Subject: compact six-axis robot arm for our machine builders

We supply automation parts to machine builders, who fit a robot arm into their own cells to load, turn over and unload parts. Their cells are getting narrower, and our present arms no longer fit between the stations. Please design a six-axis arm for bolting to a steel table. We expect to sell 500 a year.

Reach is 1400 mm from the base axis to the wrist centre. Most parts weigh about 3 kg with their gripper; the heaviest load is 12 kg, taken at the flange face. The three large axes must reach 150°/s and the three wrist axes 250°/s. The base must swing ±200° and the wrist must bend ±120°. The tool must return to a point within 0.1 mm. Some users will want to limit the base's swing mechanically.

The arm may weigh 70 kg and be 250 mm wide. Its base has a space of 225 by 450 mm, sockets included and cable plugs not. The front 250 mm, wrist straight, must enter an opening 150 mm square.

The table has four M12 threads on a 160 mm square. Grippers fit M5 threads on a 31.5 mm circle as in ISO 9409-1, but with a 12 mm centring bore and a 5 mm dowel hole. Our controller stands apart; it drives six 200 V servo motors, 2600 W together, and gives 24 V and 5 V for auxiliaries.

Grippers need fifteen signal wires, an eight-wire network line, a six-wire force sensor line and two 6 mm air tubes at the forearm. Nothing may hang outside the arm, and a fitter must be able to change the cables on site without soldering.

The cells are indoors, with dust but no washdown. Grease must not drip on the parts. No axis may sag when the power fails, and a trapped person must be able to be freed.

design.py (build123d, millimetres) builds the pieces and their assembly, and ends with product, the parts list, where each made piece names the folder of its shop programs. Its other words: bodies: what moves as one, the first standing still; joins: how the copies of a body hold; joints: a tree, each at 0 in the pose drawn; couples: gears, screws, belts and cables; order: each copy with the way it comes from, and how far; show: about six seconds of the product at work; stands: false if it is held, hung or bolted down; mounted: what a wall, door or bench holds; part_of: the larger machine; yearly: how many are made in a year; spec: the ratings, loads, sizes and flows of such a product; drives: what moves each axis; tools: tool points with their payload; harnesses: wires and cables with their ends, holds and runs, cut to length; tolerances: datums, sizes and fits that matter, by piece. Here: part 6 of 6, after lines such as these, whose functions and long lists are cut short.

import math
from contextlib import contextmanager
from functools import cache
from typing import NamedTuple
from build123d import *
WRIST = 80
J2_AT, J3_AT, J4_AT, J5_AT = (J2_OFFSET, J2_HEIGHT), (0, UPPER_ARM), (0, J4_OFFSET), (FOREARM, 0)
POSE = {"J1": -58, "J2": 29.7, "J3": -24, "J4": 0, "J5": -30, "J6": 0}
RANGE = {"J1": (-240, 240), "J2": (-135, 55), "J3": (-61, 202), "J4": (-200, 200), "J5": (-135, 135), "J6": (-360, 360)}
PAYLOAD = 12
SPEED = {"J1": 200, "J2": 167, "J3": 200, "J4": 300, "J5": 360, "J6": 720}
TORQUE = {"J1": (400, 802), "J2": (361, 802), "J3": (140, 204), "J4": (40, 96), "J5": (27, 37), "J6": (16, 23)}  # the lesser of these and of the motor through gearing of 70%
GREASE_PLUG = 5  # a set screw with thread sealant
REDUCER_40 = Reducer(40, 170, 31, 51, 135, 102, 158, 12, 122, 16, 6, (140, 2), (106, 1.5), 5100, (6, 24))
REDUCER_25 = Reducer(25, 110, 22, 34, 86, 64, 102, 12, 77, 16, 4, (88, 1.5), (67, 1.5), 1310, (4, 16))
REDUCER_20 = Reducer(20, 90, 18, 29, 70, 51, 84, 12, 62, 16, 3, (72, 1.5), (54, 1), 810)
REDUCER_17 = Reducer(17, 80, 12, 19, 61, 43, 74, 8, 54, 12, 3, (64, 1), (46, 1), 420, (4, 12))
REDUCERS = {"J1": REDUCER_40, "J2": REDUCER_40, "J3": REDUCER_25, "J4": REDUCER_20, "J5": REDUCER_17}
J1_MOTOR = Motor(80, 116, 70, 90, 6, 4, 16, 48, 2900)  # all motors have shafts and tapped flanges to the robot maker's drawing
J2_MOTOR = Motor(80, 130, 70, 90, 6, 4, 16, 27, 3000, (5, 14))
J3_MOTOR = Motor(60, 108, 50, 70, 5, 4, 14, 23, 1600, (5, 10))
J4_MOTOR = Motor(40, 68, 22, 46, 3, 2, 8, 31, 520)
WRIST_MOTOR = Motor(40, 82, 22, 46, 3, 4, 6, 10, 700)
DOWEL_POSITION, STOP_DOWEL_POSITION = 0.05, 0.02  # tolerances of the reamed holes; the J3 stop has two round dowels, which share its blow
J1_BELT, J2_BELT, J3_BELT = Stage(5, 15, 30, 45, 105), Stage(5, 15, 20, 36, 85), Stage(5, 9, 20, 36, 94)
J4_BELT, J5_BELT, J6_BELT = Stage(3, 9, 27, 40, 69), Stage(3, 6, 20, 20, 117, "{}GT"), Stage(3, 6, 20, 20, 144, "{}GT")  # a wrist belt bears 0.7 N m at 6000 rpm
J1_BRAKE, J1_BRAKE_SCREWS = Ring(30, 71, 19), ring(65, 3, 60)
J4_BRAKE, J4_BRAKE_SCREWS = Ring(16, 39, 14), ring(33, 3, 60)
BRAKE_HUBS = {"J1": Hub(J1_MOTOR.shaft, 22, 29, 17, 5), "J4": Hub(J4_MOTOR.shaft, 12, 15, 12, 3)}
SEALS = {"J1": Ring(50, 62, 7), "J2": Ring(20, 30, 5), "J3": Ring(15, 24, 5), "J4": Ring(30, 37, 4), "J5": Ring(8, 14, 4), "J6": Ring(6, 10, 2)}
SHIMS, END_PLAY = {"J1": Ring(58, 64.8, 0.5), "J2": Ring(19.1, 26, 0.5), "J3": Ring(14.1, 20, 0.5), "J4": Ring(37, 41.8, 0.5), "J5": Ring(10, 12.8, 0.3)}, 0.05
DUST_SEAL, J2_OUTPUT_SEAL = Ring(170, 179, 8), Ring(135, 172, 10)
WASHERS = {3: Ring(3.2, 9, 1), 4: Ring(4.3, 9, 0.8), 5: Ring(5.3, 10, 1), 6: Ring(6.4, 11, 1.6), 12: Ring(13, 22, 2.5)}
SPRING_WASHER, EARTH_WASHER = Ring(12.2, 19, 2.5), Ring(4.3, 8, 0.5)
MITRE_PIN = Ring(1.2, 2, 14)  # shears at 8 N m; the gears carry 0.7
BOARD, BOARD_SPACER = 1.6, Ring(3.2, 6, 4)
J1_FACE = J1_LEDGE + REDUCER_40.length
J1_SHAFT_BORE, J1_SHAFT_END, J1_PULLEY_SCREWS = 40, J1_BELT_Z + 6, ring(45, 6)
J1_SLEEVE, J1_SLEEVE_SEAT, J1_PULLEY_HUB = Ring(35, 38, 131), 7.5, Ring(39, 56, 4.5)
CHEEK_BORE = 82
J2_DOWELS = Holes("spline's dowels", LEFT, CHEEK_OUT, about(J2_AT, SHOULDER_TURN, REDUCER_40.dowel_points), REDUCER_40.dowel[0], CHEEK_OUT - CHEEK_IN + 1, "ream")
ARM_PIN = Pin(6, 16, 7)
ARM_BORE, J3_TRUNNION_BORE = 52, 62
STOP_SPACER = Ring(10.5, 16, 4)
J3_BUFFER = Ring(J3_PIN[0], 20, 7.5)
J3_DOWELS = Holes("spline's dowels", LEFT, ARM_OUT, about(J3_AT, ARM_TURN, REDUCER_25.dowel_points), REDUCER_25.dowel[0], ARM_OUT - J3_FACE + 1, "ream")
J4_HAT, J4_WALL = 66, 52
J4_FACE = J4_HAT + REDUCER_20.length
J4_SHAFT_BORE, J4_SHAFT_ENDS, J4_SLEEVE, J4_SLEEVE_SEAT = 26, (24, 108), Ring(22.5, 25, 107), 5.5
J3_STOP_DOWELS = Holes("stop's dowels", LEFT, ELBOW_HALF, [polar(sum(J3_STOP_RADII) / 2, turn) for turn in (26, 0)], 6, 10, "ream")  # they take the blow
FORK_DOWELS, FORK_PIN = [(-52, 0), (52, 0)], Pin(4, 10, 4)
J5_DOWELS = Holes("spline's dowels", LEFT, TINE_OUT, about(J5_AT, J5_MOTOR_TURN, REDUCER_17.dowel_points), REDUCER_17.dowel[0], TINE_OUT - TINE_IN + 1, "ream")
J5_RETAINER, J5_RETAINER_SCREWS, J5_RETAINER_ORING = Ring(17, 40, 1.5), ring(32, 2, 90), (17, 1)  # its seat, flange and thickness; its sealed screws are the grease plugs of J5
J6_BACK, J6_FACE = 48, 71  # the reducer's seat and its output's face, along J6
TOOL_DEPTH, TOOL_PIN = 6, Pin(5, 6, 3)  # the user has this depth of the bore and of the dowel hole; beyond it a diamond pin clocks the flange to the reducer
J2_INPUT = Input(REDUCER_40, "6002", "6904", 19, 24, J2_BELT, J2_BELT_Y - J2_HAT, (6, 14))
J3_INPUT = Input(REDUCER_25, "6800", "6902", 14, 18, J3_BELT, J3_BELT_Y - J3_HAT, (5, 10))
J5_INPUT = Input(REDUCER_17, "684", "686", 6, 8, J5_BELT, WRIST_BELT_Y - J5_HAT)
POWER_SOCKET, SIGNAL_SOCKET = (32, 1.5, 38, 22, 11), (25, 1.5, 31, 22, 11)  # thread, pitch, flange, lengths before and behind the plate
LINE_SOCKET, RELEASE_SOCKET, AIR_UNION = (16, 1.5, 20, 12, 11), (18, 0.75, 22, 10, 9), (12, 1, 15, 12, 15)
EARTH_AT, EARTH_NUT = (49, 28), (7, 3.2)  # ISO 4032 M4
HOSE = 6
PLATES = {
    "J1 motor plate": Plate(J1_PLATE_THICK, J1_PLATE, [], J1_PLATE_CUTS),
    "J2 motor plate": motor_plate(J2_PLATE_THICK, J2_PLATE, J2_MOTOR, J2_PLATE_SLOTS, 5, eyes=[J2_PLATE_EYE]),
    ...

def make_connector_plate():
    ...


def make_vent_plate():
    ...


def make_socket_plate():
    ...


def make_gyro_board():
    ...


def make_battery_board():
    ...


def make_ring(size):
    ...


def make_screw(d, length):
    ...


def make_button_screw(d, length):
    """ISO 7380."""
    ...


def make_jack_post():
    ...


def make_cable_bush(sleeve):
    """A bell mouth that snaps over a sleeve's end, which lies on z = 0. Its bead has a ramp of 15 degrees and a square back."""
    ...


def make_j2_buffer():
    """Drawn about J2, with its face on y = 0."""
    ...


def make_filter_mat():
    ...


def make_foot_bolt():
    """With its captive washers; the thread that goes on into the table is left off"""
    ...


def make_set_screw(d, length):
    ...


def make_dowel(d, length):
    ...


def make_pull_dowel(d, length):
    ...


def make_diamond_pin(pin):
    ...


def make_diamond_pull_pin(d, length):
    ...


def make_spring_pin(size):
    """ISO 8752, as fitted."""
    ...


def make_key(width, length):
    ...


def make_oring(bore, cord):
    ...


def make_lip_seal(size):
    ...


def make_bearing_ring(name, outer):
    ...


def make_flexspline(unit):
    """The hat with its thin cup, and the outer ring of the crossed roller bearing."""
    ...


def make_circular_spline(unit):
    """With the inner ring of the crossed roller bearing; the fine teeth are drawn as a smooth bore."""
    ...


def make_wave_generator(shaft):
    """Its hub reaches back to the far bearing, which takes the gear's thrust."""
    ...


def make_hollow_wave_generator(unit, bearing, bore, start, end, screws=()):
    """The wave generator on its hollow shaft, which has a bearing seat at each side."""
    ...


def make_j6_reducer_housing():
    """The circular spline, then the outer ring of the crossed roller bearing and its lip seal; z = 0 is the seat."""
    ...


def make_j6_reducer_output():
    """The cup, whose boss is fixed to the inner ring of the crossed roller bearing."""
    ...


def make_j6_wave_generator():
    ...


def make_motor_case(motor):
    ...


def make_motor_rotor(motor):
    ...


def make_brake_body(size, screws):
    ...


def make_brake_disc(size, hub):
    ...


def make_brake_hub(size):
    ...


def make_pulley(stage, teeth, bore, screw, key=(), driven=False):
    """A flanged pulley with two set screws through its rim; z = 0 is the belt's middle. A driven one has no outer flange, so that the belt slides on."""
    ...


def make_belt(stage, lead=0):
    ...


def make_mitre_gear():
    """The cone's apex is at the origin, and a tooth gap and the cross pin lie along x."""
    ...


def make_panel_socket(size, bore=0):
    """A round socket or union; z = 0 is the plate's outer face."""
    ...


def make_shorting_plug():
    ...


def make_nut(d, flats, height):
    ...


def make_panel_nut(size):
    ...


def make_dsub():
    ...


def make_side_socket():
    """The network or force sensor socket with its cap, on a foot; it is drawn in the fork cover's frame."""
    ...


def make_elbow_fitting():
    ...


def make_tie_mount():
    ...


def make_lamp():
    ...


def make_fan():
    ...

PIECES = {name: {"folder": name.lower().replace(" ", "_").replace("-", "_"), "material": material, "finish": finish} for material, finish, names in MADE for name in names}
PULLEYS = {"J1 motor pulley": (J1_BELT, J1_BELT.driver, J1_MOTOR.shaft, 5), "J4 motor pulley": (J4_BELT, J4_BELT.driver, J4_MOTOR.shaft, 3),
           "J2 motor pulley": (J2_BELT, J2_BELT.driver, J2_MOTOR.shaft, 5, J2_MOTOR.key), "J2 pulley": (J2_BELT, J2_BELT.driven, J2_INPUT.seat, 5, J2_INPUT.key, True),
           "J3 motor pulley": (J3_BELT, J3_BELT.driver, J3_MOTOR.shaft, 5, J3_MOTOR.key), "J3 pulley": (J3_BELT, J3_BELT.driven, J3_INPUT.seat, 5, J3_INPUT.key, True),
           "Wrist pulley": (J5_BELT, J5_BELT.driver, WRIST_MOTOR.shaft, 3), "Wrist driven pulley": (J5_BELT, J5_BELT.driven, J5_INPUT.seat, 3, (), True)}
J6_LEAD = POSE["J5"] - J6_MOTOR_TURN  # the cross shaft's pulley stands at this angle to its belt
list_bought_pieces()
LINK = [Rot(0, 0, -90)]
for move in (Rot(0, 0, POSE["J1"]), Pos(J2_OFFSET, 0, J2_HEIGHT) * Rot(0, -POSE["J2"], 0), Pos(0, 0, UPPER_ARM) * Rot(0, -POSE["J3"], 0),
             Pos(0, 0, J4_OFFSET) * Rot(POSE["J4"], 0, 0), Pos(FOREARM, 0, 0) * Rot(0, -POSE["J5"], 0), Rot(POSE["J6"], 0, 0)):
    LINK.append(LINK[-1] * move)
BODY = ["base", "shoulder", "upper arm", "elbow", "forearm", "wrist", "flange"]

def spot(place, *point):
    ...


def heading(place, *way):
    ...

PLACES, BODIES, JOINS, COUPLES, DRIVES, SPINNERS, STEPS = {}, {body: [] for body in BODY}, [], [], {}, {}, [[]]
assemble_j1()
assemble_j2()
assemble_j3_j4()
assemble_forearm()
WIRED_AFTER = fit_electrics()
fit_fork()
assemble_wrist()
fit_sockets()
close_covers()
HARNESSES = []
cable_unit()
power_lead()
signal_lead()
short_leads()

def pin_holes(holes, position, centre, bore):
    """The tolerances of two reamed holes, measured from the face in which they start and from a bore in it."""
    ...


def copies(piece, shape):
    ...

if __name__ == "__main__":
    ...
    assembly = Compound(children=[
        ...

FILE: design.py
        *copies("Connector plate", make_connector_plate()),  # Connector plate
        *copies("Vent plate", make_vent_plate()),  # Vent plate
        *copies("Socket plate", make_socket_plate()),  # Socket plate
        *copies("Gyro board", make_gyro_board()),  # Gyro board
        *copies("Battery board", make_battery_board()),  # Battery board
        *copies("J1 flexspline", make_flexspline(REDUCERS["J1"])),  # J1 flexspline
        *copies("J1 circular spline", make_circular_spline(REDUCERS["J1"])),  # J1 circular spline
        *copies("J1 wave generator", make_hollow_wave_generator(REDUCER_40, "6810", J1_SHAFT_BORE, -7, J1_FACE - J1_SHAFT_END, J1_PULLEY_SCREWS)),  # J1 wave generator
        *copies("J2 flexspline", make_flexspline(REDUCERS["J2"])),  # J2 flexspline
        *copies("J2 circular spline", make_circular_spline(REDUCERS["J2"])),  # J2 circular spline
        *copies("J2 wave generator", make_wave_generator(J2_INPUT)),  # J2 wave generator
        *copies("J3 flexspline", make_flexspline(REDUCERS["J3"])),  # J3 flexspline
        *copies("J3 circular spline", make_circular_spline(REDUCERS["J3"])),  # J3 circular spline
        *copies("J3 wave generator", make_wave_generator(J3_INPUT)),  # J3 wave generator
        *copies("J4 flexspline", make_flexspline(REDUCERS["J4"])),  # J4 flexspline
        *copies("J4 circular spline", make_circular_spline(REDUCERS["J4"])),  # J4 circular spline
        *copies("J4 wave generator", make_hollow_wave_generator(REDUCER_20, "6806", J4_SHAFT_BORE, *(x - J4_HAT for x in J4_SHAFT_ENDS))),  # J4 wave generator
        *copies("J5 flexspline", make_flexspline(REDUCERS["J5"])),  # J5 flexspline
        *copies("J5 circular spline", make_circular_spline(REDUCERS["J5"])),  # J5 circular spline
        *copies("J5 wave generator", make_wave_generator(J5_INPUT)),  # J5 wave generator
        *copies("J6 reducer housing", make_j6_reducer_housing()),  # J6 reducer housing
        *copies("J6 reducer output", make_j6_reducer_output()),  # J6 reducer output
        *copies("J6 wave generator", make_j6_wave_generator()),  # J6 wave generator
        *copies("J1 motor", make_motor_case(J1_MOTOR)),  # J1 motor
        *copies("J1 motor rotor", make_motor_rotor(J1_MOTOR)),  # J1 motor rotor
        *copies("J2 motor", make_motor_case(J2_MOTOR)),  # J2 motor
        *copies("J2 motor rotor", make_motor_rotor(J2_MOTOR)),  # J2 motor rotor
        *copies("J3 motor", make_motor_case(J3_MOTOR)),  # J3 motor
        *copies("J3 motor rotor", make_motor_rotor(J3_MOTOR)),  # J3 motor rotor
        *copies("J4 motor", make_motor_case(J4_MOTOR)),  # J4 motor
        *copies("J4 motor rotor", make_motor_rotor(J4_MOTOR)),  # J4 motor rotor
        *copies("Wrist motor", make_motor_case(WRIST_MOTOR)),  # Wrist motor
        *copies("Wrist motor rotor", make_motor_rotor(WRIST_MOTOR)),  # Wrist motor rotor
        *copies("J1 brake", make_brake_body(J1_BRAKE, J1_BRAKE_SCREWS)),  # J1 brake
        *copies("J1 brake disc", make_brake_disc(J1_BRAKE, BRAKE_HUBS["J1"])),  # J1 brake disc
        *copies("J1 brake hub", make_brake_hub(BRAKE_HUBS["J1"])),  # J1 brake hub
        *copies("J4 brake", make_brake_body(J4_BRAKE, J4_BRAKE_SCREWS)),  # J4 brake
        *copies("J4 brake disc", make_brake_disc(J4_BRAKE, BRAKE_HUBS["J4"])),  # J4 brake disc
        *copies("J4 brake hub", make_brake_hub(BRAKE_HUBS["J4"])),  # J4 brake hub
        *copies("J1 belt", make_belt(J1_BELT)),  # J1 belt
        *copies("J2 belt", make_belt(J2_BELT)),  # J2 belt
        *copies("J3 belt", make_belt(J3_BELT)),  # J3 belt
        *copies("J4 belt", make_belt(J4_BELT)),  # J4 belt
        *copies("J5 belt", make_belt(J5_BELT)),  # J5 belt
        *copies("J6 belt", make_belt(J6_BELT, J6_LEAD)),  # J6 belt
        *copies("J1 motor pulley", make_pulley(*PULLEYS["J1 motor pulley"])),  # J1 motor pulley
        *copies("J2 motor pulley", make_pulley(*PULLEYS["J2 motor pulley"])),  # J2 motor pulley
        *copies("J2 pulley", make_pulley(*PULLEYS["J2 pulley"])),  # J2 pulley
        *copies("J3 motor pulley", make_pulley(*PULLEYS["J3 motor pulley"])),  # J3 motor pulley
        *copies("J3 pulley", make_pulley(*PULLEYS["J3 pulley"])),  # J3 pulley
        *copies("J4 motor pulley", make_pulley(*PULLEYS["J4 motor pulley"])),  # J4 motor pulley
        *copies("Wrist pulley", make_pulley(*PULLEYS["Wrist pulley"])),  # Wrist pulley
        *copies("Wrist driven pulley", make_pulley(*PULLEYS["Wrist driven pulley"])),  # Wrist driven pulley
        *copies("Bearing 684 inner ring", make_bearing_ring("684", outer=False)),  # Bearing 684 inner ring
        *copies("Bearing 684 outer ring", make_bearing_ring("684", outer=True)),  # Bearing 684 outer ring
        *copies("Bearing 686 inner ring", make_bearing_ring("686", outer=False)),  # Bearing 686 inner ring
        *copies("Bearing 686 outer ring", make_bearing_ring("686", outer=True)),  # Bearing 686 outer ring
        *copies("Bearing 6800 inner ring", make_bearing_ring("6800", outer=False)),  # Bearing 6800 inner ring
        *copies("Bearing 6800 outer ring", make_bearing_ring("6800", outer=True)),  # Bearing 6800 outer ring
        *copies("Bearing 6002 inner ring", make_bearing_ring("6002", outer=False)),  # Bearing 6002 inner ring
        *copies("Bearing 6002 outer ring", make_bearing_ring("6002", outer=True)),  # Bearing 6002 outer ring
        *copies("Bearing 6902 inner ring", make_bearing_ring("6902", outer=False)),  # Bearing 6902 inner ring
        *copies("Bearing 6902 outer ring", make_bearing_ring("6902", outer=True)),  # Bearing 6902 outer ring
        *copies("Bearing 6904 inner ring", make_bearing_ring("6904", outer=False)),  # Bearing 6904 inner ring
        *copies("Bearing 6904 outer ring", make_bearing_ring("6904", outer=True)),  # Bearing 6904 outer ring
        *copies("Bearing 6806 inner ring", make_bearing_ring("6806", outer=False)),  # Bearing 6806 inner ring
        *copies("Bearing 6806 outer ring", make_bearing_ring("6806", outer=True)),  # Bearing 6806 outer ring
        *copies("Bearing 6708 inner ring", make_bearing_ring("6708", outer=False)),  # Bearing 6708 inner ring
        *copies("Bearing 6708 outer ring", make_bearing_ring("6708", outer=True)),  # Bearing 6708 outer ring
        *copies("Bearing 6810 inner ring", make_bearing_ring("6810", outer=False)),  # Bearing 6810 inner ring
        *copies("Bearing 6810 outer ring", make_bearing_ring("6810", outer=True)),  # Bearing 6810 outer ring
        *copies("Bearing 6812 inner ring", make_bearing_ring("6812", outer=False)),  # Bearing 6812 inner ring
        *copies("Bearing 6812 outer ring", make_bearing_ring("6812", outer=True)),  # Bearing 6812 outer ring
        *copies("Bearing 6816 inner ring", make_bearing_ring("6816", outer=False)),  # Bearing 6816 inner ring
        *copies("Bearing 6816 outer ring", make_bearing_ring("6816", outer=True)),  # Bearing 6816 outer ring
        *copies("J1 shaft seal", make_lip_seal(SEALS["J1"])),  # J1 shaft seal
        *copies("J2 shaft seal", make_lip_seal(SEALS["J2"])),  # J2 shaft seal
        *copies("J3 shaft seal", make_lip_seal(SEALS["J3"])),  # J3 shaft seal
        *copies("J4 shaft seal", make_lip_seal(SEALS["J4"])),  # J4 shaft seal
        *copies("J5 shaft seal", make_lip_seal(SEALS["J5"])),  # J5 shaft seal
        *copies("J6 shaft seal", make_lip_seal(SEALS["J6"])),  # J6 shaft seal
        *copies("Dust seal", make_lip_seal(DUST_SEAL)),  # Dust seal
        *copies("J2 output seal", make_lip_seal(J2_OUTPUT_SEAL)),  # J2 output seal
        *copies("J1 shim", make_ring(SHIMS["J1"])),  # J1 shim
        *copies("J2 shim", make_ring(SHIMS["J2"])),  # J2 shim
        *copies("J3 shim", make_ring(SHIMS["J3"])),  # J3 shim
        *copies("J4 shim", make_ring(SHIMS["J4"])),  # J4 shim
        *copies("J5 shim", make_ring(SHIMS["J5"])),  # J5 shim
        *copies("J1 cable bush", make_cable_bush(J1_SLEEVE)),  # J1 cable bush
        *copies("J4 cable bush", make_cable_bush(J4_SLEEVE)),  # J4 cable bush
        *copies("J2 buffer", make_j2_buffer()),  # J2 buffer
        *copies("J3 buffer", make_ring(J3_BUFFER)),  # J3 buffer
        *copies("Filter mat", make_filter_mat()),  # Filter mat
        *copies("Key 6x14", make_key(6, 14)),  # Key 6x14
        *copies("Key 5x10", make_key(5, 10)),  # Key 5x10
        *copies("Key 5x14", make_key(5, 14)),  # Key 5x14
        *copies("Mitre gear", make_mitre_gear()),  # Mitre gear
        *copies("Spring pin", make_spring_pin(MITRE_PIN)),  # Spring pin
        *copies("Washer M3", make_ring(WASHERS[3])),  # Washer M3
        *copies("Washer M4", make_ring(WASHERS[4])),  # Washer M4
        *copies("Washer M5", make_ring(WASHERS[5])),  # Washer M5
        *copies("Washer M6", make_ring(WASHERS[6])),  # Washer M6
        *copies("Earth washer", make_ring(EARTH_WASHER)),  # Earth washer
        *copies("Sealed screw", make_screw(3, 6)),  # Sealed screw
        *copies("Stop dowel", make_dowel(6, 16)),  # Stop dowel
        *copies("Foot bolt", make_foot_bolt()),  # Foot bolt
        *copies("Stop spacer", make_ring(STOP_SPACER)),  # Stop spacer

        *copies("Board spacer", make_ring(BOARD_SPACER)),  # Board spacer
        *copies("Power socket", make_panel_socket(POWER_SOCKET)),  # Power socket
        *copies("Panel nut M32", make_panel_nut(POWER_SOCKET)),  # Panel nut M32
        *copies("Signal socket", make_panel_socket(SIGNAL_SOCKET)),  # Signal socket
        *copies("Panel nut M25", make_panel_nut(SIGNAL_SOCKET)),  # Panel nut M25
        *copies("Line socket", make_panel_socket(LINE_SOCKET)),  # Line socket
        *copies("Network socket", make_panel_socket(LINE_SOCKET)),  # Network socket
        *copies("Panel nut M16", make_panel_nut(LINE_SOCKET)),  # Panel nut M16
        *copies("Release socket", make_panel_socket(RELEASE_SOCKET)),  # Release socket
        *copies("Panel nut M18", make_panel_nut(RELEASE_SOCKET)),  # Panel nut M18
        *copies("Shorting plug", make_shorting_plug()),  # Shorting plug
        *copies("Air union", make_panel_socket(AIR_UNION, HOSE)),  # Air union
        *copies("Panel nut M12", make_panel_nut(AIR_UNION)),  # Panel nut M12
        *copies("User socket", make_dsub()),  # User socket
        *copies("Jack post", make_jack_post()),  # Jack post
        *copies("Side socket", make_side_socket()),  # Side socket
        *copies("Air elbow", make_elbow_fitting()),  # Air elbow
        *copies("Lamp", make_lamp()),  # Lamp
        *copies("Tie mount", make_tie_mount()),  # Tie mount
        *copies("Fan", make_fan()),  # Fan
        *copies("Grease plug", make_set_screw(GREASE_PLUG, GREASE_PLUG)),  # Grease plug
        *copies("O-ring 140x2", make_oring(140, 2)),  # O-ring 140x2
        *copies("O-ring 106x1.5", make_oring(106, 1.5)),  # O-ring 106x1.5
        *copies("Screw M6x40", make_screw(6, 40)),  # Screw M6x40
        *copies("Screw M3x25", make_screw(3, 25)),  # Screw M3x25
        *copies("Screw M6x20", make_screw(6, 20)),  # Screw M6x20
        *copies("Screw M3x10", make_screw(3, 10)),  # Screw M3x10
        *copies("Set screw M5x5", make_set_screw(5, 5)),  # Set screw M5x5
        *copies("Screw M4x8", make_screw(4, 8)),  # Screw M4x8
        *copies("Screw M4x10", make_screw(4, 10)),  # Screw M4x10
        *copies("Screw M6x35", make_screw(6, 35)),  # Screw M6x35
        *copies("O-ring 82x1.5", make_oring(82, 1.5)),  # O-ring 82x1.5
        *copies("Set screw M5x10", make_set_screw(5, 10)),  # Set screw M5x10
        *copies("Screw M6x16", make_screw(6, 16)),  # Screw M6x16
        *copies("Screw M5x12", make_screw(5, 12)),  # Screw M5x12
        *copies("Dowel 6x16", make_dowel(ARM_PIN.d, ARM_PIN.length)),  # Dowel 6x16
        *copies("Diamond pin 6x16", make_diamond_pin(ARM_PIN)),  # Diamond pin 6x16
        *copies("Screw M8x25", make_screw(8, 25)),  # Screw M8x25
        *copies("Screw M10x35", make_screw(10, 35)),  # Screw M10x35
        *copies("O-ring 88x1.5", make_oring(88, 1.5)),  # O-ring 88x1.5
        *copies("O-ring 67x1.5", make_oring(67, 1.5)),  # O-ring 67x1.5
        *copies("Screw M4x30", make_screw(4, 30)),  # Screw M4x30
        *copies("O-ring 72x1.5", make_oring(72, 1.5)),  # O-ring 72x1.5
        *copies("O-ring 54x1", make_oring(54, 1)),  # O-ring 54x1
        *copies("Set screw M3x3", make_set_screw(3, 3)),  # Set screw M3x3
        *copies("Screw M3x8", make_screw(3, 8)),  # Screw M3x8
        *copies("O-ring 52x1.5", make_oring(52, 1.5)),  # O-ring 52x1.5
        *copies("Screw M3x20", make_screw(3, 20)),  # Screw M3x20
        *copies("Dowel 4x10", make_dowel(FORK_PIN.d, FORK_PIN.length)),  # Dowel 4x10
        *copies("Diamond pin 4x10", make_diamond_pin(FORK_PIN)),  # Diamond pin 4x10
        *copies("Diamond pin 5x6", make_diamond_pin(TOOL_PIN)),  # Diamond pin 5x6
        *copies("Pull dowel 6x24", make_pull_dowel(*REDUCER_40.dowel)),  # Pull dowel 6x24
        *copies("Pull dowel 4x16", make_pull_dowel(*REDUCER_25.dowel)),  # Pull dowel 4x16
        *copies("Pull dowel 4x12", make_pull_dowel(*REDUCER_17.dowel)),  # Pull dowel 4x12
        *copies("Diamond pin 6x24", make_diamond_pull_pin(*REDUCER_40.dowel)),  # Diamond pin 6x24
        *copies("Diamond pin 4x16", make_diamond_pull_pin(*REDUCER_25.dowel)),  # Diamond pin 4x16
        *copies("Diamond pin 4x12", make_diamond_pull_pin(*REDUCER_17.dowel)),  # Diamond pin 4x12
        *copies("Screw M5x16", make_screw(5, 16)),  # Screw M5x16
        *copies("Screw M3x12", make_screw(3, 12)),  # Screw M3x12
        *copies("O-ring 64x1", make_oring(64, 1)),  # O-ring 64x1
        *copies("O-ring 46x1", make_oring(46, 1)),  # O-ring 46x1
        *copies("Screw M3x18", make_screw(3, 18)),  # Screw M3x18
        *copies("O-ring 10x1.5", make_oring(10, 1.5)),  # O-ring 10x1.5
        *copies("Screw M3x6", make_screw(3, 6)),  # Screw M3x6
        *copies("Button screw M3x6", make_button_screw(3, 6)),  # Button screw M3x6
        *copies("O-ring 24x1", make_oring(24, 1)),  # O-ring 24x1
        *copies("O-ring 17x1", make_oring(17, 1)),  # O-ring 17x1
        *copies("Screw M3x5", make_screw(3, 5)),  # Screw M3x5
        *copies("Screw M4x12", make_screw(4, 12)),  # Screw M4x12
        *copies("Nut M4", make_nut(4, *EARTH_NUT)),  # Nut M4
        *copies("Screw M4x25", make_screw(4, 25)),  # Screw M4x25
    ])

AXES = {"J1": ((0, 0, J1_FACE), (0, 0, 1)), "J2": ((0, 0, 0), (0, -1, 0)), "J3": ((0, 0, 0), (0, -1, 0)),
        "J4": ((J4_FACE, 0, 0), (1, 0, 0)), "J5": ((0, 0, 0), (0, -1, 0)), "J6": ((J6_FACE, 0, 0), (1, 0, 0))}  # place and direction in the link that moves
AXIS_OF = {joint: heading(link, *way) for link, (joint, (_, way)) in zip(LINK[1:], AXES.items())}
TOLERANCES = {
    "Shoulder": pin_holes(J2_DOWELS, DOWEL_POSITION, J2_AT, CHEEK_BORE),
    "Upper arm": pin_holes(J3_DOWELS, DOWEL_POSITION, J3_AT, ARM_BORE),
    "Forearm fork": pin_holes(J5_DOWELS, DOWEL_POSITION, J5_AT, J5_RETAINER.bore),
    **{piece: pin_holes(holes, STOP_DOWEL_POSITION, holes.points[0], holes.d) for piece, holes in (("Elbow housing", J3_STOP_DOWELS), ("J3 stop", PLATES["J3 stop"].drilled[1]))},
}

product = {
    "name": "Six-axis industrial robot arm, 1400 mm reach, 12 kg",
    "yearly": 500,
    "pieces": PIECES,
    "bodies": BODIES,
    "joins": JOINS,
    "joints": [  # the ranges are the controller's; the hard stops of J2 and J3 lie just beyond them
        *[{"name": joint, "type": "hinge", "on": BODY[k], "moves": BODY[k + 1], "at": spot(LINK[k + 1], *at), "axis": AXIS_OF[joint],
           "range": [end - POSE[joint] for end in RANGE[joint]]} for k, (joint, (at, _)) in enumerate(AXES.items())],
        *[{"name": body, "type": "hinge", "on": BODY[link], "moves": body, "at": spot(place, 0, 0, 0),
           "axis": AXIS_OF["J5" if body in ("cross shaft", "J6 rotor") else body[:2]]} for body, (link, place) in SPINNERS.items()],
    ],
    "couples": COUPLES,
    "drives": [{"joint": joint, "by": DRIVES[joint], "rated": TORQUE[joint][0], "peak": TORQUE[joint][1], "speed": SPEED[joint], "brake": True,
                **({"with": "J5"} if joint == "J6" else {})} for joint in AXES],
    "tools": [{"on": "Tool flange-1", "at": spot(LINK[6], WRIST, 0, 0), "payload_kg": PAYLOAD}],
    "harnesses": HARNESSES,
    "tolerances": TOLERANCES,
    "order": STEPS[0],
    "show": [
        {"move": {"J2": -62, "J3": 14, "J5": -18}, "seconds": 1.2},
        {"move": {"J1": 60, "J2": -25, "J3": 40, "J4": 110, "J5": 75, "J6": 180}, "seconds": 1.4},
        {"move": {"J1": 125, "J2": -62, "J3": 14, "J4": 0, "J5": -18, "J6": 360}, "seconds": 1.4},
        {"move": {"J1": 100, "J2": -20, "J3": 30, "J4": -90, "J5": 0, "J6": 90}, "seconds": 1},
        {"move": {"J1": 0, "J2": 0, "J3": 0, "J4": 0, "J5": 0, "J6": 0}, "seconds": 1.3},
    ],
    "stands": False,
    "mounted": ["Base-1"],
    "part_of": "robot cell with a steel table",
    "spec": {"grams": 63000, "volts": 200, "watts": 2600,  # watts: the six motors' ratings together
             "loads": [{"on": "Tool flange-1", "newtons": 10 * PAYLOAD, "way": [0, 0, -1], "at": spot(LINK[6], WRIST, 0, 0)}],
             "mates": [["Base-1", "holes 160"], ["Tool flange-1", "PCD 31.5"]]},
}
